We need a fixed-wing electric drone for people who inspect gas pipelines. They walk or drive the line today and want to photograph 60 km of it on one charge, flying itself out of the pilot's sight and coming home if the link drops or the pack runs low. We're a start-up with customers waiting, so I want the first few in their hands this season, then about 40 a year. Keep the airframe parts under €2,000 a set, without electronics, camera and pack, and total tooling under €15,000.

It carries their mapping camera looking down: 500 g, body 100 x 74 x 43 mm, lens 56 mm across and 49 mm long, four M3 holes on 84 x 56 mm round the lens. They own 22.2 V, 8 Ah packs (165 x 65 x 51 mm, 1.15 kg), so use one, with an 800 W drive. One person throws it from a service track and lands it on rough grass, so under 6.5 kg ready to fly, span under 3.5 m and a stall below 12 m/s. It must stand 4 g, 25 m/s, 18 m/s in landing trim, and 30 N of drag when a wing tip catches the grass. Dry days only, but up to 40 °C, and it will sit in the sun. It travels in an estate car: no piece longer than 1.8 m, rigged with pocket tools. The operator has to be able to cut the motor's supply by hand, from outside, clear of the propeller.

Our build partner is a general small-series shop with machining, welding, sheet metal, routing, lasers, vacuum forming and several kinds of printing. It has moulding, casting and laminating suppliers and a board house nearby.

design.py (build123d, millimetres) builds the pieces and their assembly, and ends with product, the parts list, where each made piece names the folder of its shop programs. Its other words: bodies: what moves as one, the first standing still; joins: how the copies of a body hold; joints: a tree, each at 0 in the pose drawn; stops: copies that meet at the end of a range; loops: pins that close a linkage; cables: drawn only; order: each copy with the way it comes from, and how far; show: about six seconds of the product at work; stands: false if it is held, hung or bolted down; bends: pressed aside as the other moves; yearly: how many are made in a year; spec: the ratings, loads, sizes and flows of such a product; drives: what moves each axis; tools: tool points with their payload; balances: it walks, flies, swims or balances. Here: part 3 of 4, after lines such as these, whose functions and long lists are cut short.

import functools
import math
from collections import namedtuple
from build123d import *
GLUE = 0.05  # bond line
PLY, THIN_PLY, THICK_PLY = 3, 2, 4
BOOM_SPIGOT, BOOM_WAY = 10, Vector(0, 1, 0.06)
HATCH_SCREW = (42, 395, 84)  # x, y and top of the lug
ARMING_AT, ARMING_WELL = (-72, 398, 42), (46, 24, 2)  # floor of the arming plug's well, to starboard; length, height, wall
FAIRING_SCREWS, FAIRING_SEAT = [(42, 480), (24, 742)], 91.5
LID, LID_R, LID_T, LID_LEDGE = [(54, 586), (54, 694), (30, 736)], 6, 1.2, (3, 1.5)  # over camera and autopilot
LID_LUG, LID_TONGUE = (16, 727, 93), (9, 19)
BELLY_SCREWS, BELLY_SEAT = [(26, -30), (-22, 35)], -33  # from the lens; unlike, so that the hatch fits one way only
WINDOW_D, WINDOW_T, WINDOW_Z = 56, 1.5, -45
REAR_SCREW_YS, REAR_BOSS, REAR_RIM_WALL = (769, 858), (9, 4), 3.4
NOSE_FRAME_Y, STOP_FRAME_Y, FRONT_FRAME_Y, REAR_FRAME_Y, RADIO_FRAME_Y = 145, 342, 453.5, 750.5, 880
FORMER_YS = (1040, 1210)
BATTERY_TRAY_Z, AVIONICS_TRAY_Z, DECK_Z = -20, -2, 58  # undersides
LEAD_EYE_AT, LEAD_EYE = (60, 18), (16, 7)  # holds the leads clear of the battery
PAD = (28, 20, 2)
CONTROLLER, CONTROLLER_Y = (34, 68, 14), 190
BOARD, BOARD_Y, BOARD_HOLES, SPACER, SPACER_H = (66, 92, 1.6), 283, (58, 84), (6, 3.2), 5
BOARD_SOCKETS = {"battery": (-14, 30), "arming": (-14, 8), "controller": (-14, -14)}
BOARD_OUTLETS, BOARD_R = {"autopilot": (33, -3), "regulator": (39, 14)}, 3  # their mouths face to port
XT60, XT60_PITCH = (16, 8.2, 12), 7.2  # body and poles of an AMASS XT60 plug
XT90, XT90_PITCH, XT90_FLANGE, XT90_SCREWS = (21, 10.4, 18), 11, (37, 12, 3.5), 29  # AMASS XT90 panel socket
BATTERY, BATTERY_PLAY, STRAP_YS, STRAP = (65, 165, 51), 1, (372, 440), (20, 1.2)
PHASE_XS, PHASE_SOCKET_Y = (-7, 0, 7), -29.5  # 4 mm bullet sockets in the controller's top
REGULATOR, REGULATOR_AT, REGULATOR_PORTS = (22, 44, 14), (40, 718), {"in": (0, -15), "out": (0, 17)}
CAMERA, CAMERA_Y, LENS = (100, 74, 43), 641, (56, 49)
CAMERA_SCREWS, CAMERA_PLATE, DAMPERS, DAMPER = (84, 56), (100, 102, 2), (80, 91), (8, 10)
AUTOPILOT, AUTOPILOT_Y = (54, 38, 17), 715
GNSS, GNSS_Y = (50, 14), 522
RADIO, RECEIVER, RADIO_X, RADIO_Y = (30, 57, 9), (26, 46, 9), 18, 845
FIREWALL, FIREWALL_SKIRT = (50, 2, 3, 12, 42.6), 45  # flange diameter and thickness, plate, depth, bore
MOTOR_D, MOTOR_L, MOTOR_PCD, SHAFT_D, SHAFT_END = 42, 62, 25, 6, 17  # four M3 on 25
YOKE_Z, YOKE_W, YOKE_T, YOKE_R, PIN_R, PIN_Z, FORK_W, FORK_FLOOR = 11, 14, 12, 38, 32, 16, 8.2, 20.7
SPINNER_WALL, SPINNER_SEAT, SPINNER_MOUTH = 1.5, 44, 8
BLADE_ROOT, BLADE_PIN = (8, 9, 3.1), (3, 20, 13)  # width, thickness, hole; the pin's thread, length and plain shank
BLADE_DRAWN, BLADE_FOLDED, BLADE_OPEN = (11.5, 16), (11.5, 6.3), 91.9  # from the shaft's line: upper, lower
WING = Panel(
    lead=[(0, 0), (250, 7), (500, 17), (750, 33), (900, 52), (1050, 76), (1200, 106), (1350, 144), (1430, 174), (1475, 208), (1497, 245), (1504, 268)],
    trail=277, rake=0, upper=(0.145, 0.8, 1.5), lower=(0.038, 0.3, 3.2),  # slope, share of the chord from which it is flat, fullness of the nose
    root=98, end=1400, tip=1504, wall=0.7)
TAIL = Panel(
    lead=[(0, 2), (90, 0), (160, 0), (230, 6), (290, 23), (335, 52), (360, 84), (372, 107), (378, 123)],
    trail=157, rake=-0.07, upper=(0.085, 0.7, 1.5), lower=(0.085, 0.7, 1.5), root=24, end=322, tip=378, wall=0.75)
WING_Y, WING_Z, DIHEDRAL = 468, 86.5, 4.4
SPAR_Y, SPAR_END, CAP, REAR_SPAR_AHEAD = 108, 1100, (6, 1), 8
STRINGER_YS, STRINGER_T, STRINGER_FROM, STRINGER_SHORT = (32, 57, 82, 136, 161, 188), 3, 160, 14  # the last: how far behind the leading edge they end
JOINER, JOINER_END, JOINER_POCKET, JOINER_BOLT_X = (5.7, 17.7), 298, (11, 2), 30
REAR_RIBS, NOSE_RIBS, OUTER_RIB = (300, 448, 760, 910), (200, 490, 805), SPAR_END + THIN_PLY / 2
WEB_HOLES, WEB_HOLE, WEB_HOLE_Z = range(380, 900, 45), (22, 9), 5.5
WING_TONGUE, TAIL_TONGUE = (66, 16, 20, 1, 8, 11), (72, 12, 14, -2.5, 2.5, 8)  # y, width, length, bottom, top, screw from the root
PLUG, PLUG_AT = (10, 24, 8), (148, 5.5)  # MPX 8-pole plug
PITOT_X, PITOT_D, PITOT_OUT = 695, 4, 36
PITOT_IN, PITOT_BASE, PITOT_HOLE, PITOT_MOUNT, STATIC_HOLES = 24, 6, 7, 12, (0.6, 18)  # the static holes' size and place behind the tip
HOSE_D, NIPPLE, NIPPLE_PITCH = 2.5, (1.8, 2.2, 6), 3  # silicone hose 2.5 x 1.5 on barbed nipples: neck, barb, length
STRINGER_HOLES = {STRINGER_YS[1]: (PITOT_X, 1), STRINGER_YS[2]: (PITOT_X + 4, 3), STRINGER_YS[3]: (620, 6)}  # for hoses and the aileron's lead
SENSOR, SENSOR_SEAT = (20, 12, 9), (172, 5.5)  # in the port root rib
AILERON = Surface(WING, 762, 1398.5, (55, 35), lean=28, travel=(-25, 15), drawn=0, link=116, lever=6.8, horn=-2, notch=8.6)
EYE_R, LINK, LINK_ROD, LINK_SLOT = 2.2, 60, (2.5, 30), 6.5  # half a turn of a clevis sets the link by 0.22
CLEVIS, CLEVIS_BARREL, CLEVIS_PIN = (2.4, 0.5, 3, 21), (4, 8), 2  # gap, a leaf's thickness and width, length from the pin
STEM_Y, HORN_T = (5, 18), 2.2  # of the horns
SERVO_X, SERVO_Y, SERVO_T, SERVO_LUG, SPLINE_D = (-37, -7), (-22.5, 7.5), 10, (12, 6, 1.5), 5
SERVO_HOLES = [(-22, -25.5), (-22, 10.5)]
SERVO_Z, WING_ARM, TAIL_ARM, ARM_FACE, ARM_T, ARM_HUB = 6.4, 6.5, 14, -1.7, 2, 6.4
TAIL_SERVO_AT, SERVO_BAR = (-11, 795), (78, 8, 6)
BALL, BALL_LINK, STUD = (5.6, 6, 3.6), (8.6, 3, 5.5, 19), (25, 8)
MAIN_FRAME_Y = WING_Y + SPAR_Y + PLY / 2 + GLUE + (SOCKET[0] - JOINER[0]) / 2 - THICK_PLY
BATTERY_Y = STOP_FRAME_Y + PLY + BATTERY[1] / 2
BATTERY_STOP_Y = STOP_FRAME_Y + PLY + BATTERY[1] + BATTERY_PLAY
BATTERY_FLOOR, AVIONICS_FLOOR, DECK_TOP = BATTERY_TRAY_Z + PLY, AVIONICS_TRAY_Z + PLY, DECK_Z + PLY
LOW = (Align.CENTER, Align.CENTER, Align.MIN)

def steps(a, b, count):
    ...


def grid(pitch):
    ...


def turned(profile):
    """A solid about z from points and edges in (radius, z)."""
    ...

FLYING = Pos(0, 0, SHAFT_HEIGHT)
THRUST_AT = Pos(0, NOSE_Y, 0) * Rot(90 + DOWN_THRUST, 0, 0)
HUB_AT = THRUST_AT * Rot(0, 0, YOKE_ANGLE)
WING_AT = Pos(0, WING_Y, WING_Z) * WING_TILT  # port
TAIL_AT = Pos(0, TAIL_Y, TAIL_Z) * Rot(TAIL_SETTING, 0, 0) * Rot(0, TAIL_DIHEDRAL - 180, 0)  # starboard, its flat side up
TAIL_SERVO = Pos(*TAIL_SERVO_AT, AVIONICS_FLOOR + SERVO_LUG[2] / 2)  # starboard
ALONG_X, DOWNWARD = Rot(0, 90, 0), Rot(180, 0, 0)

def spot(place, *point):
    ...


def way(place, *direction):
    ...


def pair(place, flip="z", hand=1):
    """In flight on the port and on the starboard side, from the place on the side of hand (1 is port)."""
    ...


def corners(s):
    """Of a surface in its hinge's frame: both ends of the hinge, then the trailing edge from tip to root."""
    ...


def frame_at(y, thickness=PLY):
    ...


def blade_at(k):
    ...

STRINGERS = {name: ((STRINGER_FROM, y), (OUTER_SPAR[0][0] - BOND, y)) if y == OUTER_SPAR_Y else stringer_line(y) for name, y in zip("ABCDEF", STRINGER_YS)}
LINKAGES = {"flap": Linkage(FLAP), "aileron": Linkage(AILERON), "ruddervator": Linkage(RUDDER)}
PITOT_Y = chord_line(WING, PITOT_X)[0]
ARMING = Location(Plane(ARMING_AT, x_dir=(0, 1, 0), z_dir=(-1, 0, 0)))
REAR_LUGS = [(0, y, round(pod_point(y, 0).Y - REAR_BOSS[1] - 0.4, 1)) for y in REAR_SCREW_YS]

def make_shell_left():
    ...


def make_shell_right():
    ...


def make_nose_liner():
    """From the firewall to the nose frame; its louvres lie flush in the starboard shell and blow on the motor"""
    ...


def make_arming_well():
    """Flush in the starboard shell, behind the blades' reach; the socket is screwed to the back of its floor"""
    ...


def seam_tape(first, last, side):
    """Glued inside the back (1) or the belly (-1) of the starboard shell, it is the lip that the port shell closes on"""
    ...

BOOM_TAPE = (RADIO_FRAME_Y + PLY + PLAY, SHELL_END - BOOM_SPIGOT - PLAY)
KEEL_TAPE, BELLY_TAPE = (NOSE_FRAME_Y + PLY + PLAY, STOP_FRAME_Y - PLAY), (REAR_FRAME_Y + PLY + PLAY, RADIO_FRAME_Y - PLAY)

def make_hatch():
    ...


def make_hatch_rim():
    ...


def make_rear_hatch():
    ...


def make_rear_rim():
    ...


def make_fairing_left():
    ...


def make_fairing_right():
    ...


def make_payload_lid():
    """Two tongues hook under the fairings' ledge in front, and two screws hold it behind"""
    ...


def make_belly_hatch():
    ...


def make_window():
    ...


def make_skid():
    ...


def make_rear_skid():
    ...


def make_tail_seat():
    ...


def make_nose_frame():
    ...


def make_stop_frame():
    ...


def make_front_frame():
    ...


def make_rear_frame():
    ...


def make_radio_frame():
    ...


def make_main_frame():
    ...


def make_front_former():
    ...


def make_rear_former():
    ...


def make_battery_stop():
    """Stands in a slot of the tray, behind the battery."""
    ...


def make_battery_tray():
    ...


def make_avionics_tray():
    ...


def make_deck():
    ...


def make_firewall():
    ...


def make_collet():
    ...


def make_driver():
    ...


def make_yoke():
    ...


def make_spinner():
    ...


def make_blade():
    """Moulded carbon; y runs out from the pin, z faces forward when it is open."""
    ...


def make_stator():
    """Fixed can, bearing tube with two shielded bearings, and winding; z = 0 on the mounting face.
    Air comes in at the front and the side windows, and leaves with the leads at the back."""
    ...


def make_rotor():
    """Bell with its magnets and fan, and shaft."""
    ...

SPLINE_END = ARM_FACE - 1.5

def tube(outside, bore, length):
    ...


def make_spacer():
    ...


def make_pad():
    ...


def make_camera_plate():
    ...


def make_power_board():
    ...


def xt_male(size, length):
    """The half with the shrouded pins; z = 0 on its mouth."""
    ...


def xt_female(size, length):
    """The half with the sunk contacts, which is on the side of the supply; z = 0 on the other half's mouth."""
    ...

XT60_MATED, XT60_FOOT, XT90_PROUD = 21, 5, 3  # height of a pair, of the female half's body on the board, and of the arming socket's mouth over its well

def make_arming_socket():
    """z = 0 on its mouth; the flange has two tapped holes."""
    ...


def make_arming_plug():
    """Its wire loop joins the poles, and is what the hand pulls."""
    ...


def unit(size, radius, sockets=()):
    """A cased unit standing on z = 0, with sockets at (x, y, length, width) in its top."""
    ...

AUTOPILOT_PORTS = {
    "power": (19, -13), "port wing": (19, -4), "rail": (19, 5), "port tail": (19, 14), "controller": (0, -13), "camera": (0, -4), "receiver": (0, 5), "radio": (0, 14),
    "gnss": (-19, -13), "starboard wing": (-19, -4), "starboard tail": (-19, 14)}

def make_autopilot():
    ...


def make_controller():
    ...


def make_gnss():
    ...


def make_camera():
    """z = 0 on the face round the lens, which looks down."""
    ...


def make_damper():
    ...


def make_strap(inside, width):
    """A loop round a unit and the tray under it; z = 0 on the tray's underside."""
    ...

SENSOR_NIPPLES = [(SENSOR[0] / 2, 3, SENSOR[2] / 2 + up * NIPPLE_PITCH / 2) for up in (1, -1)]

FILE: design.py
# ================================================================ Standard parts

def screw(standard, d, length):
    head, height, key = {
        "ISO4762": {2: (3.8, 2, 1.5), 3: (5.5, 3, 2.5)}, "ISO7380": {3: (5.7, 1.65, 2), 4: (7.6, 2.2, 2.5)},
        "ISO10642": {3: (6.72, 0, 2), 5: (11.2, 0, 3)}, "TAPPING": {2.2: (4.2, 1.8, 1.2)}}[standard][d]
    r, h = d / 2, head / 2
    crown = {"ISO4762": [(r, 0), (h, 0), (h, 0.9 * height), (0.91 * h, height)], "ISO10642": [(r, r - h), (h, 0)],
             "ISO7380": [(r, 0), (h, 0), (h, 0.15 * height), (0.9 * h, 0.4 * height), (0.45 * h, height)],
             "TAPPING": [(r, 0), (h, 0), (h, 0.6 * height), (0.67 * h, height)]}[standard]
    point = [(0.2, -length), (r, 0.8 * d - length)] if standard == "TAPPING" else [(0.77 * r, -length), (r, 0.12 * d - length)]
    with BuildPart() as part:
        add(turned([(0, -length), *point, *crown, (0, height)]))
        with BuildSketch(Plane.XY.offset(height)):
            RegularPolygon(key / 2, 6, major_radius=False)
        extrude(amount=-0.45 * d, mode=Mode.SUBTRACT)
    return part.part


def nut(d, flats, height, collar=0.0):
    with BuildPart() as part:
        with BuildSketch():
            RegularPolygon(flats / 2, 6, major_radius=False)
        extrude(amount=height)
        if collar:
            Cylinder(0.45 * flats, height + collar, align=LOW)
        Cylinder(d / 2, height + collar, align=LOW, mode=Mode.SUBTRACT)
    return part.part


def insert(d, length):
    return turned([(d / 2, 0), (d / 2 + 0.5, 0), (d / 2 + 0.5, -length), (d / 2, -length)])


def make_tee_nut():
    """z = 0 on the face that bears on the wood; the barrel points up into it."""
    return turned([(1.5, -1), (5, -1), (5, 0), (2, 0), (2, PLY - 0.2), (1.5, PLY - 0.2)])


def stud(d, length):
    return turned([(0, -length), (0.38 * d, -length), (d / 2, 0.12 * d - length), (d / 2, 0), (0, 0)])


def dowel(d, length):
    return turned([(0, 0), (0.4 * d, 0), (d / 2, 0.1 * d), (d / 2, length - 0.1 * d), (0.4 * d, length), (0, length)])


# ================================================================ Where the copies go

FLAPS, AILERONS, RUDDERS = CONTROLS = list(LINKAGES.values())
WING_CONTROLS = CONTROLS[:2]
BOARD_AT = Pos(0, BOARD_Y, BATTERY_FLOOR + SPACER_H)
CAMERA_AT = Pos(0, CAMERA_Y, AVIONICS_FLOOR + DAMPER[1] + CAMERA_PLATE[2])
AUTOPILOT_AT = Pos(0, AUTOPILOT_Y, AVIONICS_FLOOR + PAD[2])
REGULATOR_ON, CONTROLLER_AT = Pos(*REGULATOR_AT, AVIONICS_FLOOR + PAD[2]), Pos(0, CONTROLLER_Y, BATTERY_FLOOR)
MOTOR_AT, ARMING_MOUTH = THRUST_AT * Pos(0, 0, -FIREWALL[2]), ARMING * Pos(0, 0, XT90_PROUD)
SENSOR_AT = WING_AT * Pos(WING.root + 1 + SENSOR[0] / 2, SENSOR_SEAT[0], SENSOR_SEAT[1] - SENSOR[2] / 2)
BOARD_POSTS = [(x, BOARD_Y + y) for x, y in grid(BOARD_HOLES)]
DECK_POSTS = [(hand * x, y) for hand in (1, -1) for x, y in FAIRING_SCREWS]
BELLY_POSTS = [(x, CAMERA_Y + y) for x, y in BELLY_SCREWS]
DAMPER_POSTS = [(x, CAMERA_Y + y) for x, y in grid(DAMPERS)]
PADS = [Pos(x, y, z + PAD[2] / 2) * Rot(0, 0, turn) for x, y, z, turn in (
    (PAD[1] / 2 + 3, AUTOPILOT_Y, AVIONICS_FLOOR, 90), (-PAD[1] / 2 - 3, AUTOPILOT_Y, AVIONICS_FLOOR, 90),
    (RADIO_X, RADIO_Y, AVIONICS_FLOOR, 90), (-RADIO_X, RADIO_Y, AVIONICS_FLOOR, 90), (0, GNSS_Y, DECK_TOP, 0), (*REGULATOR_AT, AVIONICS_FLOOR, 90))]
TEE_NUTS = [*[Pos(*at, BATTERY_TRAY_Z) for at in BOARD_POSTS], *[Pos(*at, DECK_Z) for at in DECK_POSTS], *[Pos(*at, AVIONICS_FLOOR) * DOWNWARD for at in BELLY_POSTS]]
LONG_SCREWS = [*[Pos(*at, FAIRING_SEAT) for at in DECK_POSTS], *[Pos(*at, BELLY_SEAT) * DOWNWARD for at in BELLY_POSTS]]
MOUNT_SCREWS = [*[CAMERA_AT * Pos(*at, -CAMERA_PLATE[2]) * DOWNWARD for at in grid(CAMERA_SCREWS)],
                *[Pos(*at, AVIONICS_TRAY_Z) * DOWNWARD for at in DAMPER_POSTS]]
SERVO_BARS = [Pos(0, TAIL_SERVO_AT[1] + y, AVIONICS_TRAY_Z) * Rot(0, 0, 180 * (y < 0)) for _, y in SERVO_HOLES]
BALL_SCREWS = [RUDDERS.arm_pin * DOWNWARD * Pos(0, 0, BALL[1] / 2 + ARM_T), RUDDERS.horn_pin * Pos(0, 0, BALL[1] / 2 + HORN_T)]
SMALL_NUTS = [at * Pos(0, 0, BALL[1] / 2) for at in (RUDDERS.arm_pin, RUDDERS.horn_pin * DOWNWARD)]
JOINER_FACE, COVER_FLOOR = MAIN_FRAME_Y + THICK_PLY + JOINER[0], WING.wall + GLUE
FORWARD = Rot(90, 0, 0)


def many(piece, *lists):
    return [place * piece for places in lists for place in places]


def wings(place=Location(), flip="z"):
    return pair(WING_AT * place, flip)


def tails(place=Location(), flip="z"):
    return pair(TAIL_AT * place, flip, -1)


def on_board(name, height):
    return FLYING * BOARD_AT * Pos(*BOARD_SOCKETS[name], BOARD[2] + height)


def mid_hinge(c):
    return c.hinge * Pos(corners(c.s)[1].X / 2, 0, 0)


def tongue_at(panel, tongue, z):
    return Pos(panel.root - tongue[5], tongue[0], z)


# ================================================================ Pieces, joins and joints

RED, SIDES = "#c4202c paint", {1: "left", 2: "right"}


def made(material, finish, *names, **more):
    return {name: {"folder": name.lower().replace(" ", "_"), "material": material, "finish": finish, **more} for name in names}


def handed(*names):
    return [f"{name} {side}" for name in names for side in SIDES.values()]


def bought(name, material, finish, grams, *threads, **more):
    return {"bought": name, "material": material, "finish": finish, "grams": grams, **({"threads": list(threads)} if threads else {}), **more}


def tapped(d, start, way):
    return {"male": False, "d": d, "pitch": {2: 0.4, 2.5: 0.45, 3: 0.5}[d], "from": list(start), "to": list(Vector(start) + Vector(way))}


def copies(name, *numbers):
    return [f"{name}-{n}" for n in numbers]


def pivot(place):
    """A hinge along the place's x."""
    return {"at": list(place.position), "axis": list(way(place, 1, 0, 0))}


MOTOR = "brushless outrunner glider motor in a fixed can 42 x 62, with fan and rear leads, 240 rpm/V, 22.2 V 800 W, 45 A for 30 s"
SERVO = "digital wing servo 30 x 10 x 30, 7.4 V, 1.0 N m, 25-tooth spline"
ROD_END = "ball link M3 with 2 mm collar ball"
TABBED_RIBS, NOSE_RIB_NAMES = ["Flap rib", "Middle rib", "Aileron rib"], ["Inner nose rib", "Middle nose rib", "Outer nose rib"]
WING_RIBS = ["Socket rib", *TABBED_RIBS, *NOSE_RIB_NAMES, "Outer rib"]
NOSE_STRIPS = {1: ["Inner nose strip left", "Outer nose strip left"], 2: ["Nose strip right"]}
STRINGER_NAMES = [f"Stringer {name}" for name in STRINGERS]
TAPES = {"Upper boom tape": 10, "Lower boom tape": 10, "Belly tape": 2.5, "Keel tape": 4}  # grams
FRAMES = ["Main frame", "Front frame", "Stop frame", "Nose frame", "Rear frame", "Radio frame"]

PIECES = {
    **made("ASA", RED, *handed("Shell", "Upper skin", "Lower skin", "Flap shell", "Aileron shell", "Ruddervator shell"),
           "Tail skin A", "Tail skin B", "Aileron skin", "Ruddervator skin", "Servo cover"),
    **made("ASA", "dark grey plastic", "Flap skin"),
    **made("PA12", RED, *handed("Fairing", "Wing tip"), "Hatch", "Rear hatch", "Belly hatch", "Payload lid", "Tail seat", "Tail tip", "Spinner", "Skid", "Rear skid",
           "Nose liner", "Arming well"),
    **made("PA12", "black plastic", *handed("Root rib", "Ruddervator horn"), "Hatch rim", "Rear rim", "Tail root rib", "Flap horn", "Aileron horn",
           "Servo frame", "Servo bar", "Pitot mount", "Socket keeper", "Tail nose strip"),
    **made("plywood", "plywood", *FRAMES, "Front former", "Rear former", "Battery stop", "Battery tray", "Avionics tray", "Deck", *WING_RIBS,
           "Spar web", "Outer spar", "Flap spar", "Aileron spar", "Tail spar", "Tail rib"),
    **made("PET", "#c4202c plastic", "Flap seal", "Aileron seal", flexible=True),
    **made("fabric", "#c4202c plastic", "Aileron hinge", "Ruddervator hinge", flexible=True),
    **made("fabric", "dark grey plastic", "Flap hinge", flexible=True),
    **made("PC", "clear", "Window"),
    **made("foam", "dark grey plastic", "Pad"),
    **made("foam", "white plastic", *STRINGER_NAMES, *NOSE_STRIPS[1], *NOSE_STRIPS[2]),  # rigid PET core foam, 150 kg a cubic metre
    **made("phenolic laminate", "brown plastic", "Camera plate"),
    **made("aluminium 7075-T6", "aluminium", "Joiner", "Yoke", "Collet"),
    **made("aluminium 6061-T6", "aluminium", "Spacer"),
    **made("aluminium 6061-T6", RED, "Firewall", "Driver"),
    **made("aluminium 6063-T6", "aluminium", "Joiner socket", "Pushrod"),
    **made("FR4", "green plastic", "Power board"),
    "Motor stator": bought(MOTOR, "aluminium", "aluminium", 175, *[tapped(3, Vector(MOTOR_PCD / 2, 0).rotate(Axis.Z, 90 * k), (0, 0, -7)) for k in range(4)]),
    "Motor rotor": bought(MOTOR, "steel", "black paint", 105),
    "Blade": bought("folding propeller blade 19.5 x 12, carbon, 8 mm root", "carbon fibre", "black plastic", 17),
    "Blade pin": bought("socket bolt M3 x 20, class 12.9, plain shank 13", "steel", "blackened steel", 1.4,
                        {"male": True, "d": BLADE_PIN[0], "pitch": 0.5, "from": [0, 0, -BLADE_PIN[2]], "to": [0, 0, -BLADE_PIN[1]]}),
    "Motor controller": bought("brushless motor controller 6S 60 A with brake, current limit set to 40 A", "aluminium", "blue paint", 65),
    "Servo regulator": bought("redundant servo regulator with two converters, 6S to 7.4 V, 15 A", "aluminium", "black paint", 38),
    "Battery": bought("lithium-polymer battery 6S 22.2 V 8 Ah 15 C with balance lead, protection and thermistor", "PVC", "dark blue plastic", 1150),
    "Battery strap": bought("hook-and-loop battery strap 20 mm", "fabric", "black plastic", 5, flexible=True),
    "Cable tie": bought("cable tie 4.8 mm", "PA6", "black plastic", 1, flexible=True),
    "Power socket": bought("XT60 board socket, male, 60 A", "PA6", "yellow plastic", 3.5),
    "Power plug": bought("XT60 cable plug, female, 60 A", "PA6", "yellow plastic", 3.5),
    "Controller socket": bought("XT60 board socket, female, 60 A", "PA6", "yellow plastic", 3.5),
    "Controller plug": bought("XT60 cable plug, male, 60 A", "PA6", "yellow plastic", 3.5),

    "Arming socket": bought("XT90 panel socket 90 A", "PA6", "yellow plastic", 9,
                            *[tapped(3, (hand * XT90_SCREWS / 2, 0, -XT90_PROUD - ARMING_WELL[2]), (0, 0, -XT90_FLANGE[2])) for hand in (1, -1)]),
    "Arming plug": bought("XT90 anti-spark arming plug with wire loop 90 A", "PA6", "red plastic", 11),
    "Wing plug": bought("MPX 8-pole plug 10 A", "PA6", "green plastic", 2.5),
    "Wing socket": bought("MPX 8-pole socket with collar 10 A", "PA6", "green plastic", 2.5),
    "Camera": bought("mapping camera 61 MP with 35 mm lens, 5 V 6 W", "aluminium", "black paint", 500, *[tapped(3, (*at, 0), (0, 0, 6)) for at in grid(CAMERA_SCREWS)]),
    "Damper": bought("rubber bobbin mount 8 x 10, M3 both ends", "rubber", "black rubber", 1.5, tapped(3, (0, 0, 0), (0, 0, 4)), tapped(3, (0, 0, DAMPER[1]), (0, 0, -4))),
    "Autopilot": bought("autopilot with two inertial units, barometer and 20 A servo rail, 5 V 2.5 W", "aluminium", "orange paint", 40),
    "Satellite receiver": bought("GNSS receiver with compass, 5 V 0.5 W", "ABS", "black plastic", 32),
    "Radio": bought("telemetry radio 868 MHz with antenna, 5 V 4 W", "aluminium", "aluminium", 25),
    "Receiver": bought("control receiver 2.4 GHz with antennas, 5 V 0.5 W", "ABS", "black plastic", 14),
    "Airspeed sensor": bought("differential pressure sensor with two barbed nipples, 5 V", "ABS", "black plastic", 3),
    "Pitot tube": bought("pitot-static probe 4 x 60 with two barbed nipples", "stainless steel", "stainless steel", 5),
    "Servo case": bought(SERVO, "aluminium", "dark grey paint", 26),
    "Servo output": bought(SERVO, "steel", "steel", 1.1, tapped(2, (SPLINE_END, 0, 0), (-6, 0, 0))),
    "Wing arm": bought("servo arm 6.5 mm, 25 teeth", "aluminium", "aluminium", 0.6),
    "Clevis": bought("sprung clevis M2.5 with 2 mm pin", "spring steel", "zinc steel", 1, tapped(LINK_ROD[0], (0, CLEVIS[3], 0), (0, -CLEVIS_BARREL[1], 0)), flexible=True),
    "Tail arm": bought("servo arm 14 mm, 25 teeth", "aluminium", "aluminium", 0.8),
    "Ball": bought(ROD_END, "brass", "brass", 0.7),
    "Ball socket": bought(ROD_END, "PA6", "black plastic", 0.5, tapped(3, (0, BALL_LINK[3], 0), (0, -STUD[1] - 2, 0))),
    **{name: bought("unidirectional carbon tape 25 x 0.5, cut to length", "carbon fibre", "black plastic", grams, flexible=True) for name, grams in TAPES.items()},
    "Tail rod": bought("carbon rod 5, cut to length", "carbon fibre", "black plastic", 6.5),
    "Upper spar cap": bought("pultruded carbon strip 6 x 1, cut to length", "carbon fibre", "black plastic", 9.4),
    "Lower spar cap": bought("pultruded carbon strip 6 x 1, cut to length", "carbon fibre", "black plastic", 9.4),
    "Tee nut": bought("tee nut M3 for 3 mm plywood", "steel", "zinc steel", 0.7, tapped(3, (0, 0, -1), (0, 0, PLY + 0.8))),
    # Motor, spinner, arm, ball, damper, camera, socket and board screws take medium threadlocker, and so does each link rod in its rear clevis.
    # The propeller nut is tightened to 7 N m; it closes the collet and clamps the yoke.
    **{name: {"bought": size} for name, size in {
        "Board screw": "ISO4762 M3x12", "Camera screw": "ISO4762 M3x6", "Long screw": "ISO4762 M3x35", "Hatch screw": "ISO4762 M3x8",
        "Spinner screw": "ISO4762 M3x16", "Socket screw": "ISO4762 M3x6", "Blade nut": "ISO10511 M3", "Propeller nut": "ISO7040 M8",
        "Propeller washer": "ISO7089 M8", "Motor screw": "ISO10642 M3x8", "Tail screw": "ISO10642 M3x8", "Wing screw": "ISO10642 M5x16",
        "Joiner bolt": "ISO7380 M4x18", "Joiner nut": "ISO10511 M4", "Joiner washer": "ISO7089 M4", "Arm screw": "ISO4762 M2x6",
        "Ball screw": "ISO4762 M2x12", "Lug screw": "TAPPING 2.2x9.5", "Small nut": "ISO4032 M2", "Servo screw": "TAPPING 2.2x6.5",
        "Cover screw": "TAPPING 2.2x6.5", "Link rod": "ROD M2.5x30", "Wing pin": "ISO2338 5x24", "Stud": "ROD M3x25",
        "Damper screw": "ISO4762 M3x5", "Rear hatch screw": "ISO10642 M3x8", "Lid screw": "ISO10642 M3x8",
        "Small insert": "INSERT M3x4", "Wing insert": "INSERT M5x6"}.items()}}


def fastened(how, base, *others):
    return [[base, other, how] for other in others]


def skins_of(n, tail=False):
    """The skin on the flat side of a panel, and the other one."""
    return [f"Tail skin A-{n}", f"Tail skin B-{n}"][::1 if n == 1 else -1] if tail else [f"Lower skin {SIDES[n]}-1", f"Upper skin {SIDES[n]}-1"]


BODIES = {
    "airframe": ["Main frame-1"],
    "propeller": ["Motor rotor-1", "Collet-1", "Driver-1", "Yoke-1", "Propeller washer-1", "Propeller nut-1", "Spinner-1", "Spinner screw-1",
                  *copies("Blade pin", 1, 2), *copies("Blade nut", 1, 2)],
    "upper blade": ["Blade-1"], "lower blade": ["Blade-2"]}
BLADE_TRAVEL = {name: [round(folded - drawn, 1), round(BLADE_OPEN - drawn, 1)] for name, drawn, folded in zip(("upper blade", "lower blade"), BLADE_DRAWN, BLADE_FOLDED)}
BLADES_OUT = {name: travel[1] for name, travel in BLADE_TRAVEL.items()}
JOINTS = [
    {"name": "propeller", "type": "hinge", "on": "airframe", "moves": "propeller", "at": list(spot(FLYING * HUB_AT, 0, 0, 0)),
     "axis": list(way(HUB_AT, 0, 0, 1)), "after": BLADES_OUT},
    # The blades swing freely: their spin opens them, and the airstream folds them onto the pod
    *[{"name": name, "type": "hinge", "on": "propeller", "moves": name, **pivot(FLYING * blade_at(k)), "range": travel, "holds_by": "load", "lifted": True}
      for k, (name, travel) in enumerate(BLADE_TRAVEL.items())]]
STOPS = [{"joint": name, "at": at, "between": [f"Blade-{k}", "Yoke-1"]} for k, (name, at) in enumerate(BLADES_OUT.items(), 1)]
DRIVES = [{"joint": "propeller", "by": ["Motor stator-1", "Motor rotor-1"], "rated": 0.9, "peak": 1.6, "speed": 32000}]
LOOPS, BENDS = [], []
JOINS = [
    # The tee nuts' prongs bite into the plywood before they are glued; they are drawn plain
    *fastened("glue", "Battery tray-1", *[f"{name}-1" for name in FRAMES[:4]], "Battery stop-1", *copies("Tee nut", 1, 2, 3, 4)),
    *fastened("glue", "Avionics tray-1", "Main frame-1", "Rear frame-1", "Radio frame-1", *copies("Pad", 1, 2, 3, 4, 6), *copies("Tee nut", 9, 10), *copies("Servo bar", 1, 2)),
    *fastened("glue", "Deck-1", "Main frame-1", "Front frame-1", "Rear frame-1", "Pad-5", *copies("Tee nut", 5, 6, 7, 8)),
    # Pads are self-adhesive and the controller sits on double-sided tape, so that the units peel off: glue
    *fastened("glue", "Autopilot-1", "Pad-1", "Pad-2"), ["Radio-1", "Pad-3", "glue"], ["Receiver-1", "Pad-4", "glue"], ["Satellite receiver-1", "Pad-5", "glue"],
    ["Servo regulator-1", "Pad-6", "glue"],
    # The straps are hook-and-loop and the tie is a ratchet: tie
    *fastened("tie", "Battery-1", *copies("Battery strap", 1, 2)), ["Motor controller-1", "Cable tie-1", "tie"],
    *fastened("glue", "Battery tray-1", *copies("Battery strap", 1, 2), "Motor controller-1"),
    *fastened("solder", "Power board-1", "Power socket-1", "Controller socket-1"),
    # Plugs hold by their sprung poles and are pulled by hand: press
    *[[f"{name} plug-{n}", f"{name} socket-{n}", "press"] for name, n in (("Power", 1), ("Controller", 1), ("Arming", 1), ("Wing", 1), ("Wing", 2))],
    # All inserts are knurled and melted in: press
    *fastened("press", "Hatch rim-1", *copies("Small insert", 1, 2)), *fastened("press", "Rear rim-1", *copies("Small insert", 5, 6)),
    ["Root rib left-1", "Airspeed sensor-1", "glue"],  # a dab of hot-melt, which is cut to change it
    *fastened("glue", "Pitot mount-1", *[f"{name}-1" for name in NOSE_STRIPS[1]], *skins_of(1)), ["Pitot mount-1", "Pitot tube-1", "glue"],  # the probe with a dab of silicone
    *fastened("glue", "Nose liner-1", "Firewall-1", "Nose frame-1"),
    *fastened("glue", "Shell right-1", "Shell left-1", "Arming well-1"), ["Window-1", "Belly hatch-1", "glue"]]

for n, side in SIDES.items():
    JOINS += [
        *fastened("glue", f"Shell {side}-1", *[f"{name}-1" for name in (
            *FRAMES, *TAPES, "Front former", "Rear former", "Deck", "Nose liner", "Hatch rim", "Rear rim", "Tail seat", "Skid", "Rear skid")]),
        [f"Fairing {side}-1", f"Socket keeper-{n}", "glue"], [f"Fairing {side}-1", f"Small insert-{n + 6}", "press"],
        [*skins_of(n), "glue"], [*skins_of(n, True), "glue"],
        *fastened("glue", f"Spar web-{n}", *[f"{name}-{n}" for name in ("Upper spar cap", "Lower spar cap", "Joiner socket", *WING_RIBS[1:])]),
        *fastened("glue", f"Flap spar-{n}", *[f"{name}-{n}" for name in WING_RIBS[:3]]), [f"Socket rib-{n}", f"Joiner socket-{n}", "glue"],
        *fastened("glue", f"Aileron spar-{n}", *[f"{name}-{n}" for name in (*TABBED_RIBS[1:], "Outer rib")]),
        *fastened("glue", f"Outer spar-{n}", f"Aileron rib-{n}", f"Outer rib-{n}"), [f"Tail spar-{n}", f"Tail rib-{n}", "glue"],
        *[[f"{NOSE_STRIPS[n][0 if x < PITOT_X else -1]}-1", f"{name}-{n}", "glue"] for name, x in zip(NOSE_RIB_NAMES, NOSE_RIBS)],
        *[[f"{name}-{n}", f"{'Inner nose' if y < SPAR_Y else 'Middle'} rib-{n}", "glue"] for name, y in zip(STRINGER_NAMES, STRINGER_YS)],
        *fastened("glue", f"Root rib {side}-1", f"Joiner socket-{n}", f"Wing plug-{n}", *copies("Wing pin", n, n + 2)),
        *fastened("glue", skins_of(n)[0], f"Lower spar cap-{n}", *copies("Servo frame", n, n + 2)),
        *fastened("glue", skins_of(n)[1], f"Upper spar cap-{n}", f"Flap seal-{n}", f"Aileron seal-{n}"),
        [f"Root rib {side}-1", f"Wing insert-{n}", "press"], [f"Tail root rib-{n}", f"Small insert-{n + 2}", "press"],
        *fastened("glue", f"Tail rod-{n}", f"Tail root rib-{n}", f"Tail rib-{n}"), *fastened("glue", f"Pushrod-{n}", *copies("Stud", n, n + 2))]
    for outer in skins_of(n):
        JOINS += fastened("glue", outer, f"Root rib {side}-1", f"Wing tip {side}-1", *[f"{name}-1" for name in NOSE_STRIPS[n]],
                          *[f"{name}-{n}" for name in (*WING_RIBS, *STRINGER_NAMES, "Outer spar", "Flap spar", "Aileron spar")])
    for outer in skins_of(n, True):
        JOINS += fastened("glue", outer, *[f"{name}-{n}" for name in ("Tail root rib", "Tail tip", "Tail rib", "Tail spar", "Tail nose strip")])

    for k, (name, c) in enumerate(LINKAGES.items()):
        surface, title, i = f"{side} {name}", name.capitalize(), 2 * k + n
        shell, flat, strip, servo, rod = f"{title} shell {side}-1", f"{title} skin-{n}", f"{title} hinge-{n}", f"{surface} servo", f"{surface} link"
        arm_pin, horn_pin_ = (pivot(c.pair(place * Rot(0, -90, 0), "x")[n - 1]) for place in (c.arm_pin, c.horn_pin))
        if c is RUDDERS:
            horn, arm = f"Ruddervator horn {side}-1", f"Tail arm-{n}"
            BODIES[surface] = [shell, flat, horn, f"Ball-{n + 2}", f"Ball screw-{n + 2}", f"Small nut-{n + 2}"]
            BODIES[servo] = [f"Servo output-{i}", arm, f"Arm screw-{i}", f"Ball-{n}", f"Ball screw-{n}", f"Small nut-{n}"]
            BODIES[rod] = [f"Pushrod-{n}", *copies("Stud", n, n + 2), *copies("Ball socket", n, n + 2)]
            swivel = {"type": "ball", "at": arm_pin["at"], "axis": list(way(c.pair(c.rod_end(0))[n - 1], 0, 1, 0)), "range": {"tilt": [-2, 2], "lean": [-18, 34], "turn": [-10, 10]}}
            LOOPS.append({"type": "ball", "between": [rod, surface], **horn_pin_})
        else:
            horn, arm = f"{title} horn-{n}", f"Wing arm-{i}"
            BODIES[surface] = [shell, flat, horn]
            BODIES[servo] = [f"Servo output-{i}", arm, f"Arm screw-{i}"]
            BODIES[rod] = [f"Link rod-{i}", *copies("Clevis", i, i + 4)]  # the front clevis is sprung off the arm to change a servo or set the link
            swivel = {"type": "hinge", **arm_pin}
            LOOPS.append({"between": [rod, surface], **horn_pin_})
            BENDS += [[f"{title} seal-{n}", pressing] for pressing in (shell, horn)]
        JOINS += [*fastened("glue", flat, shell, horn, strip), [shell, horn, "glue"], [strip, skins_of(n, c is RUDDERS)[0], "glue"]]
        JOINS.append([arm, f"Servo output-{i}", "press"])  # a 25-tooth spline under the arm's screw, drawn plain
        JOINTS += [
            {"name": servo, "type": "hinge", "on": "airframe", "moves": servo, **pivot(c.pair(c.servo, "x")[n - 1]), "range": sorted(c.turn(end) for end in c.s.travel)},
            {"name": surface, "type": "hinge", "on": "airframe", "moves": surface, **pivot(c.pair(mid_hinge(c) * Rot(0, 0, 180), "x")[n - 1]),
             "range": [end - c.s.drawn for end in c.s.travel], "flexes": strip},
            {"name": rod, "on": servo, "moves": rod, **swivel}]
        DRIVES.append({"joint": servo, "by": [f"Servo case-{i}", f"Servo output-{i}"], "rated": 0.5, "peak": 1.0, "speed": 400})


def controls(flap, roll, elevator, rudder):
    """The servos' angles: flap in degrees down, roll as a share of the ailerons' travel, elevator and rudder in degrees."""
    ailerons = [share * (AILERON.travel[1] if share > 0 else -AILERON.travel[0]) for share in (roll, -roll)]
    wanted = {"flap": (flap, flap), "aileron": ailerons, "ruddervator": (elevator + rudder, elevator - rudder)}
    return {f"{side} {name} servo": LINKAGES[name].turn(angle) for name, angles in wanted.items() for side, angle in zip(SIDES.values(), angles)}


# ================================================================ Order of assembly

def put(*names, way=None, travel=40, **more):
    return {"put": list(names), **({"from": list(way), "travel": travel} if way is not None else {}), **more}


def group(name, *steps, **how):
    return [{"group": name, "steps": list(steps)}, put("@" + name, **how)]


UP, DOWN, FORE, AFT, PORT, STARBOARD = (Vector(v) for v in ((0, 0, 1), (0, 0, -1), (0, -1, 0), (0, 1, 0), (1, 0, 0), (-1, 0, 0)))


def along(c, n, place, *direction):
    """A direction in one of a linkage's frames, on side n."""
    v = way(place, *direction)
    return v if (n == 1) == (c.hand == 1) else Vector(-v.X, v.Y, v.Z)


def servo_steps(c, n, i, arm):
    shaft = along(c, n, c.servo, 1, 0, 0)
    return [put(f"Servo case-{i}", f"Servo output-{i}"), put(arm, way=shaft, travel=12), put(f"Arm screw-{i}", way=shaft, travel=15)]


def surface_steps(c, n, name, horn):
    inward = along(c, n, c.surface, 0, 0, 1)
    return [put(f"{name} skin-{n}"), put(horn, way=inward), put(f"{name} shell {SIDES[n]}-1", way=inward)]


def skeleton_steps(n, out, up):
    """Tabs, mortises and half laps hold the wing's skeleton square, so that it goes into the lower skin as one."""
    def each(*names):
        return [f"{name}-{n}" for name in names]

    side = SIDES[n]
    return [
        put(*each("Spar web")), put(*each(*TABBED_RIBS), way=AFT), put(*each(*NOSE_RIB_NAMES), way=FORE), put(*each("Outer rib"), way=out),
        put(*each("Upper spar cap"), way=up), put(*each("Lower spar cap"), way=-up), put(*each("Joiner socket"), way=AFT), put(*each("Socket rib"), way=AFT),
        put(*each("Flap spar"), way=AFT), put(*each("Aileron spar"), way=AFT), put(*each("Outer spar"), way=up), put(*each(*STRINGER_NAMES), way=up),
        put(*[f"{name}-1" for name in NOSE_STRIPS[n]], way=FORE), *[put("Pitot mount-1", way=FORE)] * (n == 1),
        *group(f"{side} root rib", put(f"Root rib {side}-1"), put(f"Wing insert-{n}", way=up, travel=15), put(f"Wing plug-{n}", *copies("Wing pin", n, n + 2), way=-out), way=-out)]


def wing_steps(n):
    side, (lower, upper) = SIDES[n], skins_of(n)
    out, up = along(FLAPS, n, WING_AT, 1, 0, 0), along(FLAPS, n, WING_AT, 0, 0, 1)
    steps = [
        put(lower), put(*copies("Servo frame", n, n + 2), way=up), *group(f"{side} skeleton", *skeleton_steps(n, out, up), way=up), put(f"Wing tip {side}-1", way=up),
        put(upper, way=up), *[put("Pitot tube-1", way=FORE), put("Airspeed sensor-1", way=-out)] * (n == 1)]
    for i, name, c in ((n, "Flap", FLAPS), (n + 2, "Aileron", AILERONS)):
        run, below = along(c, n, c.rod_end(0), 0, 1, 0), along(c, n, c.bay, 0, 0, -1)
        surface = surface_steps(c, n, name, f"{name} horn-{n}")
        link = group(f"{side} {name.lower()} link", put(f"Link rod-{i}"), put(f"Clevis-{i}", way=-run, travel=15), put(f"Clevis-{i + 4}", way=run, travel=15), way=-run, travel=15)
        steps += [
            *group(f"{side} {name.lower()}", *surface, *link, way=run, travel=90),
            put(f"{name} hinge-{n}", way=along(c, n, c.hinge * Rot(-c.s.drawn / 2, 0, 0), 0, 0, -1), travel=20), put(f"{name} seal-{n}", way=-below, travel=20),
            *group(f"{side} {name.lower()} servo", *servo_steps(c, n, i, f"Wing arm-{i}"), way=below),
            put(*copies("Servo screw", *[4 * (i > 2) + n + j for j in (0, 2)]), way=below),
            put(f"Servo cover-{i}", way=below), put(*copies("Cover screw", *[8 * (i > 2) + n + j for j in (0, 2, 4, 6)]), way=below)]
    return [*group(f"{side} wing", *steps, way=out, travel=240), put(f"Wing screw-{n}", way=up)]


def tail_steps(n):
    (flat, other), c = skins_of(n, True), RUDDERS
    out, under, pin = along(c, n, TAIL_AT, 1, 0, 0), along(c, n, TAIL_AT, 0, 0, 1), along(c, n, c.hinge, 1, 0, 0)
    return [
        *group(f"{SIDES[n]} tail", put(flat), put(f"Tail nose strip-{n}", way=under),
               *group(f"{SIDES[n]} tail frame", put(f"Tail spar-{n}"), put(f"Tail rib-{n}", way=along(c, n, TAIL_AT, 0, -1, 0)), way=under), put(f"Tail tip-{n}", way=under),
               *group(f"{SIDES[n]} tail rib", put(f"Tail root rib-{n}"), put(f"Small insert-{n + 2}", way=-under, travel=12), way=under),
               put(f"Tail rod-{n}", way=-out, travel=240), put(other, way=under),
               *group(f"{SIDES[n]} ruddervator", *surface_steps(c, n, "Ruddervator", f"Ruddervator horn {SIDES[n]}-1"), way=AFT),
               put(f"Ruddervator hinge-{n}", way=-under, travel=20), way=out, travel=60),
        put(f"Tail screw-{n}", way=-under, travel=20), put(f"Ball screw-{n + 2}", way=pin, travel=15),
        put(f"Small nut-{n + 2}", path=[list(pin * -4.2), list(AFT * 30)])]


def pushrod_steps(n):
    c, i = RUDDERS, n + 4
    run, shaft = along(c, n, c.rod_end(0), 0, 1, 0), along(c, n, c.servo, 1, 0, 0)
    return [
        *group(f"{SIDES[n]} tail servo", *servo_steps(c, n, i, f"Tail arm-{n}"), path=[list(UP * 30), list(shaft * 10), list(UP * 90)]),
        put(*copies("Lug screw", n, n + 2), way=UP, travel=110),
        *group(f"{SIDES[n]} pushrod", put(f"Pushrod-{n}"), put(f"Stud-{n}", way=-run), put(f"Stud-{n + 2}", way=run),
               put(f"Ball socket-{n}", f"Ball-{n}", way=-run), put(f"Ball socket-{n + 2}", f"Ball-{n + 2}", way=run), way=run, travel=740),
        put(f"Small nut-{n}", way=UP, travel=90), put(f"Ball screw-{n}", way=-shaft, travel=15)]


def fairing_steps(n):
    out = along(FLAPS, n, WING_AT, 1, 0, 0)
    return [*group(f"{SIDES[n]} fairing", put(f"Fairing {SIDES[n]}-1"), put(f"Small insert-{n + 6}", way=UP, travel=15),
                   put(f"Wing socket-{n}", way=out), put(f"Socket keeper-{n}", way=out), way=out, travel=310),
            put(*copies("Long screw", 2 * n - 1, 2 * n), way=UP, travel=60)]


THRUST = way(THRUST_AT, 0, 0, 1)
BLADE_PINS = [way(blade_at(k), 1, 0, 0) for k in (0, 1)]
ORDER = [
    put("Main frame-1"), put("Battery tray-1", way=FORE), put("Battery stop-1", way=UP), put("Deck-1", way=UP, travel=60),
    put("Front frame-1", way=FORE, travel=330), put("Stop frame-1", way=FORE, travel=220), put("Nose frame-1", way=FORE),
    put("Avionics tray-1", way=AFT), put("Rear frame-1", way=AFT, travel=150), put("Radio frame-1", way=AFT),
    put(*copies("Tee nut", *range(1, 9)), *copies("Servo bar", 1, 2), way=DOWN, travel=12),
    put(*copies("Tee nut", 9, 10), *copies("Damper", 1, 2, 3, 4), *copies("Pad", *range(1, 7)), way=UP, travel=15),
    put(*copies("Camera screw", 5, 6, 7, 8), way=DOWN, travel=15),
    put("Joiner-1", way=AFT, travel=20), put(*copies("Joiner bolt", 1, 2), way=AFT), put(*copies("Joiner washer", 1, 2), way=FORE), put(*copies("Joiner nut", 1, 2), way=FORE),
    *group("right shell", put("Shell right-1"), put("Arming well-1", *[f"{name}-1" for name in TAPES], way=PORT, travel=100),
           *[put(f"{name} former-1", path=[[0, RADIO_FRAME_Y - 20 - y, 0], [100, 0, 0]]) for name, y in (("Rear", FORMER_YS[1]), ("Front", FORMER_YS[0]))],
           way=STARBOARD, travel=170),
    put("Nose liner-1", way=PORT, travel=100),
    *group("hatch rim", put("Hatch rim-1"), put(*copies("Small insert", 1, 2), way=UP, travel=12), way=PORT, travel=160),
    *group("rear rim", put("Rear rim-1"), put(*copies("Small insert", 5, 6), way=UP, travel=12), way=PORT, travel=160),
    put("Shell left-1", way=PORT, travel=170), put("Firewall-1", way=THRUST), put("Tail seat-1", way=BOOM_WAY), put("Skid-1", "Rear skid-1", way=DOWN),
    put("Motor stator-1", "Motor rotor-1", path=[list(THRUST * -21), [0, 0, 4], [0, 120, 0], [0, 0, 130]]), put(*copies("Motor screw", 1, 2, 3, 4), way=THRUST),
    put("Radio-1", path=[[0, 0, 20], [-RADIO_X, -30, 0], [0, 0, 100]]), put("Receiver-1", path=[[0, 0, 20], [RADIO_X, -30, 0], [0, 0, 100]]),
    *pushrod_steps(1), *pushrod_steps(2),
    put("Motor controller-1", path=[[0, 0, 1], [0, 45, 0], [0, 0, 130]]), put("Cable tie-1", in_place="tied"),
    put(*copies("Spacer", 1, 2, 3, 4), way=UP, travel=130),
    *group("power board", put("Power board-1"), put("Power socket-1", "Controller socket-1", way=UP), way=UP, travel=130), put(*copies("Board screw", 1, 2, 3, 4), way=UP, travel=130),
    put("Controller plug-1", way=UP, travel=110), put("Arming socket-1", path=[[50, 0, 0], [0, -90, 0], [0, 0, 90]]), put(*copies("Socket screw", 1, 2), way=STARBOARD),
    put("Satellite receiver-1", way=UP),
    put("Rear hatch-1", way=UP), put(*copies("Rear hatch screw", 1, 2), way=UP),
    *fairing_steps(1), *fairing_steps(2),
    # Regulator, autopilot and camera go in and out under the payload lid, and the wing harnesses are plugged there once the fairings are on
    put("Servo regulator-1", path=[[0, 0, 20], [-25, -22, 0], [0, 0, 110]]), put("Autopilot-1", path=[[0, 0, 20], [0, -15, 0], [0, 0, 110]]),
    *group("camera", put("Camera plate-1"), put("Camera-1", way=UP, travel=60), put(*copies("Camera screw", 1, 2, 3, 4), way=DOWN), way=UP, travel=160),
    put(*copies("Damper screw", 1, 2, 3, 4), way=UP, travel=120),
    put("Payload lid-1", turn={"at": list(spot(FLYING * WING_AT, 0, LID[0][1] - WING_Y, 21)), "axis": [1, 0, 0], "angle": 4}, path=[[0, 6, 0], [0, 0, 40]]),
    put(*copies("Lid screw", 1, 2), way=UP),
    *group("belly hatch", put("Belly hatch-1"), put("Window-1", way=DOWN), way=DOWN, travel=60), put(*copies("Long screw", 5, 6), way=DOWN, travel=60),
    *tail_steps(1), *tail_steps(2), *wing_steps(1), *wing_steps(2),
    put("Battery-1", path=[[0, 0, 22], [0, -58, 0], [0, 0, 27], [0, -62, 0], [0, 0, 100]]), put(*copies("Battery strap", 1, 2), in_place="tied"),
    put("Power plug-1", way=UP, travel=110),
    put("Hatch-1", path=[[0, 7, 7], [0, 0, 80]]), put(*copies("Hatch screw", 1, 2), way=UP),
    *[put(f"{name}-1", way=THRUST, travel=50) for name in ("Collet", "Driver", "Yoke", "Propeller washer", "Propeller nut")],
    *[step for k, pin in enumerate(BLADE_PINS, 1) for step in (
        put(f"Blade-{k}", way=way(blade_at(k - 1), 0, 1, 0)), put(f"Blade pin-{k}", way=pin), put(f"Blade nut-{k}", way=-pin))],
    put("Spinner-1", way=THRUST, travel=50), put("Spinner screw-1", way=THRUST, travel=50),
    put("Arming plug-1", way=STARBOARD)]  # last in and first out, by hand, on the shut aircraft

# ================================================================ Cables

def cable(d, finish, leaves, *points, enters):
    """From a terminal, through points in the aircraft's frame, into another."""
    points = [Vector(p) for p in points]
    ways = [Vector(leaves), *[(b - a).normalized() + (c - b).normalized() for a, b, c in zip(points, points[1:], points[2:])], Vector(enters)]
    return {"d": d, "finish": finish, "through": [["airframe", list(spot(FLYING, p)), list(w.normalized())] for p, w in zip(points, ways)]}


def servo_lead(side_by_side, leaves, *points, enters):
    """Ground, supply and signal."""
    return [cable(1.3, f"{colour} rubber", leaves, *[Vector(p) + side_by_side * 1.3 * k for p in points], enters=enters)
            for k, colour in enumerate(("brown", "red", "orange"), -1)]


def port(name):
    return spot(AUTOPILOT_AT, *AUTOPILOT_PORTS[name], AUTOPILOT[2] - 3)


def over(point, height, x=0, y=0):
    return Vector(point) + Vector(x, y, height)


def bow(start, radius, angle):
    """Points of a bend that rises from start and turns aft, or forward if the radius is negative."""
    return [over(start, abs(radius) * math.sin(t), y=radius * (1 - math.cos(t))) for t in steps(0, math.radians(angle), angle // 30)[1:]]


def board_pole(name, pole, height=XT60_MATED):
    """pole is 1 for plus."""
    return spot(BOARD_AT * Pos(*BOARD_SOCKETS[name], BOARD[2] + height), -pole * XT60_PITCH / 2, 0, 0)


def outlet(name):
    return spot(BOARD_AT, *BOARD_OUTLETS[name], BOARD[2] + 2.6)


def regulator_port(name):
    return spot(REGULATOR_ON, *REGULATOR_PORTS[name], REGULATOR[2] - 3)


def through_eyes(hand, z):
    return [(hand * LEAD_EYE_AT[0], y + PLY / 2, z) for y in (STOP_FRAME_Y, FRONT_FRAME_Y)]


def power_leads():
    """The leads that stay in the aircraft lie lower than the battery's way out, or beside it."""
    front = BATTERY_Y - BATTERY[1] / 2
    for pole, colour in ((1, "red rubber"), (-1, "black rubber")):
        plug, feed = board_pole("battery", pole), board_pole("controller", pole)
        yield cable(4, colour, FORE, (plug.X, front, plug.Z + 18), *bow(plug, 18, 90)[::-1], plug, enters=DOWN)
        yield cable(4, colour, UP, feed, *bow(feed, -14, 150), over(feed, -10, 3, -31), (feed.X + 8, CONTROLLER_Y + CONTROLLER[1] / 2, BATTERY_FLOOR + 8), enters=FORE)
    for pole, run in ((1, [(-28, 293, 1.5), (-43, 306, 4), (-46, 343, 22), (-46, 376, 38)]), (-1, [(-22, 283, 1.5), (-44, 285, 2), (-53, 310, 8), (-47, 343, 32), (-44, 385, 47)])):
        yield cable(4, "red rubber", UP + STARBOARD / 2, board_pole("arming", pole, 0), *run, spot(ARMING_MOUTH, -pole * XT90_PITCH / 2, 0, -XT90[2]), enters=STARBOARD + AFT / 2)
    for x, colour in zip(PHASE_XS, ("red rubber", "yellow rubber", "black rubber")):
        socket = spot(CONTROLLER_AT, x, PHASE_SOCKET_Y, CONTROLLER[2] - 3)
        yield cable(4, colour, AFT, spot(MOTOR_AT, x, 14, -MOTOR_L), *bow(over(socket, 7), -15, 90)[::-1], socket, enters=DOWN)
    start, end = outlet("regulator"), regulator_port("in")
    yield cable(4, "red rubber", PORT, start, over(start, 4, 13, 7), over(start, 13, 19, 24), *through_eyes(1, 13), (57, MAIN_FRAME_Y, 16), (57, 660, 30), (53, 688, 36), over(end, 15, 2, -2), end, enters=DOWN)
    start, end = regulator_port("out"), port("rail")
    yield cable(4, "red rubber", UP, start, over((start + end) / 2, 13), end, enters=DOWN)
    start, end = outlet("autopilot"), port("power")
    yield cable(3, "red rubber", PORT, start, over(start, 7, 14, 7), (55, 315, 13), *through_eyes(1, 18.5), (57, MAIN_FRAME_Y, 24), (57, 655, 38), (50, 686, 46),
                over(end, 19, 8, -4), end, enters=DOWN)


def signal_leads():
    end = port("controller")
    yield cable(2, "white rubber", AFT, (15.5, CONTROLLER_Y + CONTROLLER[1] / 2, BATTERY_FLOOR + 9), (26, 240, -2), (42, 272, 10), (54, 315, 20), *through_eyes(1, 23),
                (57, MAIN_FRAME_Y, 30), (57, 650, 44), (50, 686, 52), over(end, 28, 12, -4), end, enters=DOWN)
    end = port("gnss")
    yield cable(3, "black rubber", STARBOARD, (-GNSS[0] / 2, GNSS_Y, DECK_TOP + 7), (-46, 532, 60), (-55, 555, 40), (-56, MAIN_FRAME_Y, 34), (-56, 660, 36), (-48, 692, 40),
                over(end, 16, -6, -1), end, enters=DOWN)
    start, end = spot(CAMERA_AT, -30, 26, CAMERA[2] - 3), port("camera")
    yield cable(3, "black rubber", UP, start, over(start, 16, 6, 14), over(end, 36, -6, -4), end, enters=DOWN)
    for name, x, size, z in (("radio", RADIO_X, RADIO, 16), ("receiver", -RADIO_X, RECEIVER, 24)):
        start, end = port(name), Vector(x, RADIO_Y + 5 - size[1] / 2, AVIONICS_FLOOR + PAD[2] + size[2] - 3)
        yield cable(2.5, "black rubber", UP, start, over(start, z, math.copysign(5, x), 14), (x * 1.5, 795, 34), over(end, 14, y=-8), end, enters=DOWN)
    for hand, name in ((1, "port"), (-1, "starboard")):
        def side(place, *point):
            p = spot(place, *point)
            return Vector(hand * abs(p.X), p.Y, p.Z)

        out = Vector(hand * math.cos(math.radians(DIHEDRAL)), 0, math.sin(math.radians(DIHEDRAL)))
        start = port(f"{name} tail")
        yield from servo_lead(PORT, UP, start, over(start, 8, hand * 2, 7), (hand * 33, 753, 18), side(TAIL_SERVO, -33, SERVO_Y[0], 3), enters=AFT)
        start = port(f"{name} wing")
        yield cable(4, "black rubber", UP, start, over(start, 28, hand * 8, 0), (hand * 46, 702, 63), (hand * 55, 675, 76), (hand * 58, 640, 88),
                    side(WING_AT, 70, PLUG_AT[0] + 3, PLUG_AT[1] - 1), side(WING_AT, WING.root - PLUG[0], *PLUG_AT), enters=out)
        for c, y, run in ((FLAPS, 148, [(150, 148, 0), (REAR_RIBS[0], 148.5, 6)]),
                          (AILERONS, 140, [(135, 133, 1), (175, 129, 2), *[(x, 128.3, 7) for x in (220, *REAR_RIBS[:2], 560, 590)],
                                           (STRINGER_HOLES[STRINGER_YS[3]][0], STRINGER_YS[3], 6), (660, 148, 5.5), (REAR_RIBS[2], 148.5, 5.5)])):
            yield from servo_lead(UP, out, side(WING_AT, WING.root + PLUG[0], y, PLUG_AT[1]), *[side(WING_AT, *p) for p in run],
                                  side(c.servo, SERVO_X[0] - 14, -14, 2.5), side(c.servo, SERVO_X[0], -14, 2.5), enters=out)
    out = way(WING_AT, 1, 0, 0)
    yield cable(2, "black rubber", out, *[spot(WING_AT, *p) for p in ((WING.root + PLUG[0], 155, PLUG_AT[1]), (130, 154, 2), (138, 161, 1), (130, 169, 3))],
                spot(SENSOR_AT, SENSOR[0] / 2, -3, 4), enters=-out)


def hoses():
    """Total and static pressure, side by side from the sensor to the probe; the loop through the spar web is their slack."""
    for (x, y, z), up in zip(SENSOR_NIPPLES, (1, -1)):
        run = [(143, 173, 7), (153, 160, 9), (153, 138, 9), (166, 124.5, 9), *[(at, 124, 6.3) for at in (190, *REAR_RIBS[:2], 690, 715)],
               (WEB_HOLES[-4] + 4, SPAR_Y, WEB_HOLE_Z), (725, 94, 5), (PITOT_X + 4, STRINGER_YS[2], 3), (PITOT_X, 68, 0.5), (PITOT_X, PITOT_Y + PITOT_IN + 1, 0)]
        yield cable(HOSE_D, "clear", way(WING_AT, 1, 0, 0), spot(SENSOR_AT, x + 1, y, z), *[spot(WING_AT, a, b, c + up * NIPPLE_PITCH / 2) for a, b, c in run], enters=FORE)


if __name__ == "__main__":
    m3_sunk = screw("ISO10642", 3, 8)
    assembly = Compound(children=[
        FLYING * frame_at(MAIN_FRAME_Y, THICK_PLY) * make_main_frame(),  # Main frame-1
        FLYING * frame_at(NOSE_FRAME_Y) * make_nose_frame(),  # Nose frame-1
        FLYING * frame_at(STOP_FRAME_Y) * make_stop_frame(),  # Stop frame-1
        FLYING * frame_at(FRONT_FRAME_Y) * make_front_frame(),  # Front frame-1
        FLYING * frame_at(REAR_FRAME_Y) * make_rear_frame(),  # Rear frame-1
        FLYING * frame_at(RADIO_FRAME_Y) * make_radio_frame(),  # Radio frame-1
        FLYING * frame_at(FORMER_YS[0]) * make_front_former(),  # Front former-1
        FLYING * frame_at(FORMER_YS[1]) * make_rear_former(),  # Rear former-1
        FLYING * Pos(0, 0, BATTERY_FLOOR) * frame_at(BATTERY_STOP_Y) * make_battery_stop(),  # Battery stop-1
        FLYING * Pos(0, 0, BATTERY_TRAY_Z + PLY / 2) * make_battery_tray(),  # Battery tray-1
        FLYING * Pos(0, 0, AVIONICS_TRAY_Z + PLY / 2) * make_avionics_tray(),  # Avionics tray-1
        FLYING * Pos(0, 0, DECK_Z + PLY / 2) * make_deck(),  # Deck-1
        FLYING * make_shell_left(),  # Shell left-1
        FLYING * make_shell_right(),  # Shell right-1
        FLYING * make_hatch_rim(),  # Hatch rim-1
        FLYING * make_hatch(),  # Hatch-1
        FLYING * make_rear_rim(),  # Rear rim-1
        FLYING * make_rear_hatch(),  # Rear hatch-1
        *many(m3_sunk, [FLYING * Pos(at) * Pos(0, 0, REAR_BOSS[1]) for at in REAR_LUGS]),  # Rear hatch screw
        FLYING * make_nose_liner(),  # Nose liner-1
        FLYING * seam_tape(*BOOM_TAPE, 1),  # Upper boom tape-1
        FLYING * seam_tape(*BOOM_TAPE, -1),  # Lower boom tape-1
        FLYING * seam_tape(*BELLY_TAPE, -1),  # Belly tape-1
        FLYING * seam_tape(*KEEL_TAPE, -1),  # Keel tape-1
        FLYING * make_payload_lid(),  # Payload lid-1
        *many(m3_sunk, pair(Pos(LID_LUG) * Pos(0, 0, REAR_BOSS[1]), "x")),  # Lid screw
        FLYING * make_fairing_left(),  # Fairing left-1
        FLYING * make_fairing_right(),  # Fairing right-1
        FLYING * make_belly_hatch(),  # Belly hatch-1
        FLYING * Pos(0, CAMERA_Y, WINDOW_Z + WINDOW_T / 2 - GLUE) * make_window(),  # Window-1
        FLYING * make_skid(),  # Skid-1
        FLYING * make_rear_skid(),  # Rear skid-1
        FLYING * make_tail_seat(),  # Tail seat-1
        *many(make_tee_nut(), [FLYING * at for at in TEE_NUTS]),  # Tee nut
        *many(screw("ISO4762", 3, 35), [FLYING * at for at in LONG_SCREWS]),  # Long screw
        *many(screw("ISO4762", 3, 8), pair(Pos(HATCH_SCREW) * Pos(0, 0, 4), "x")),  # Hatch screw

        *many(insert(3, 4), pair(Pos(HATCH_SCREW), "x"), tails(tongue_at(TAIL, TAIL_TONGUE, TAIL_TONGUE[3]) * DOWNWARD, "x"), [FLYING * Pos(at) for at in REAR_LUGS], pair(Pos(LID_LUG), "x")),  # Small insert

        FLYING * THRUST_AT * make_firewall(),  # Firewall-1
        FLYING * MOTOR_AT * make_stator(),  # Motor stator-1
        FLYING * HUB_AT * Pos(0, 0, -FIREWALL[2]) * make_rotor(),  # Motor rotor-1
        *many(m3_sunk, [FLYING * THRUST_AT * at for at in PolarLocations(MOTOR_PCD / 2, 4)]),  # Motor screw
        FLYING * HUB_AT * make_collet(),  # Collet-1
        FLYING * HUB_AT * make_driver(),  # Driver-1
        FLYING * HUB_AT * make_yoke(),  # Yoke-1
        FLYING * HUB_AT * Pos(0, 0, YOKE_Z + YOKE_T) * tube(16, 8.4, 1.6),  # Propeller washer-1
        FLYING * HUB_AT * Pos(0, 0, YOKE_Z + YOKE_T + 1.6) * nut(8, 13, 6.8, 2.4),  # Propeller nut-1
        FLYING * HUB_AT * make_spinner(),  # Spinner-1
        FLYING * HUB_AT * Pos(0, 0, SPINNER_SEAT) * screw("ISO4762", 3, 16),  # Spinner screw-1
        *many(make_blade(), [FLYING * blade_at(k) * Rot(drawn - 90, 0, 0) for k, drawn in enumerate(BLADE_DRAWN)]),  # Blade
        *many(screw("ISO4762", *BLADE_PIN[:2]), [FLYING * blade_at(k) * ALONG_X * Pos(0, 0, YOKE_W / 2) for k in (0, 1)]),  # Blade pin
        *many(nut(3, 5.5, 2.4, 1.6), [FLYING * blade_at(k) * ALONG_X * DOWNWARD * Pos(0, 0, YOKE_W / 2) for k in (0, 1)]),  # Blade nut

        FLYING * CONTROLLER_AT * make_controller(),  # Motor controller-1
        FLYING * Pos(0, CONTROLLER_Y, BATTERY_TRAY_Z) * make_strap((CONTROLLER[0], PLY + CONTROLLER[2]), 4.8),  # Cable tie-1
        *many(make_spacer(), [FLYING * Pos(*at, BATTERY_FLOOR) for at in BOARD_POSTS]),  # Spacer
        FLYING * BOARD_AT * make_power_board(),  # Power board-1
        *many(screw("ISO4762", 3, 12), [FLYING * BOARD_AT * Pos(*at, BOARD[2]) for at in grid(BOARD_HOLES)]),  # Board screw
        on_board("battery", XT60[2]) * xt_male(XT60, XT60[2]),  # Power socket-1
        on_board("battery", XT60[2]) * xt_female(XT60, XT60_MATED - XT60[2]),  # Power plug-1
        on_board("controller", XT60_FOOT) * DOWNWARD * xt_female(XT60, XT60_FOOT),  # Controller socket-1
        on_board("controller", XT60_FOOT) * DOWNWARD * xt_male(XT60, XT60_MATED - XT60_FOOT),  # Controller plug-1
        FLYING * make_arming_well(),  # Arming well-1
        FLYING * ARMING_MOUTH * make_arming_socket(),  # Arming socket-1
        FLYING * ARMING_MOUTH * make_arming_plug(),  # Arming plug-1
        *many(screw("ISO4762", 3, 6), [FLYING * ARMING * at for at in GridLocations(XT90_SCREWS, 1, 2, 1)]),  # Socket screw
        FLYING * REGULATOR_ON * unit(REGULATOR, 2, [(*at, 11, 5) for at in REGULATOR_PORTS.values()]),  # Servo regulator-1
        FLYING * Pos(0, BATTERY_Y, BATTERY_FLOOR) * unit(BATTERY, 1),  # Battery-1
        *many(make_strap((BATTERY[0], PLY + BATTERY[2]), STRAP[0]), [FLYING * Pos(0, y, BATTERY_TRAY_Z) for y in STRAP_YS]),  # Battery strap
        *many(make_damper(), [FLYING * Pos(*at, AVIONICS_FLOOR) for at in DAMPER_POSTS]),  # Damper
        FLYING * CAMERA_AT * Pos(0, 0, -CAMERA_PLATE[2] / 2) * make_camera_plate(),  # Camera plate-1
        FLYING * CAMERA_AT * make_camera(),  # Camera-1
        *many(screw("ISO4762", 3, 6), [FLYING * at for at in MOUNT_SCREWS]),  # Camera screw
        *many(screw("ISO4762", 3, 5), [FLYING * CAMERA_AT * Pos(*at) for at in grid(DAMPERS)]),  # Damper screw
        *many(make_pad(), [FLYING * at for at in PADS]),  # Pad
        FLYING * AUTOPILOT_AT * make_autopilot(),  # Autopilot-1
        FLYING * Pos(0, GNSS_Y, DECK_TOP + PAD[2]) * make_gnss(),  # Satellite receiver-1
        FLYING * Pos(RADIO_X, RADIO_Y, AVIONICS_FLOOR + PAD[2]) * unit(RADIO, 1.5, [(0, 5 - RADIO[1] / 2, 11, 4.5)]),  # Radio-1
        FLYING * Pos(-RADIO_X, RADIO_Y, AVIONICS_FLOOR + PAD[2]) * unit(RECEIVER, 2, [(0, 5 - RECEIVER[1] / 2, 11, 4.5)]),  # Receiver-1
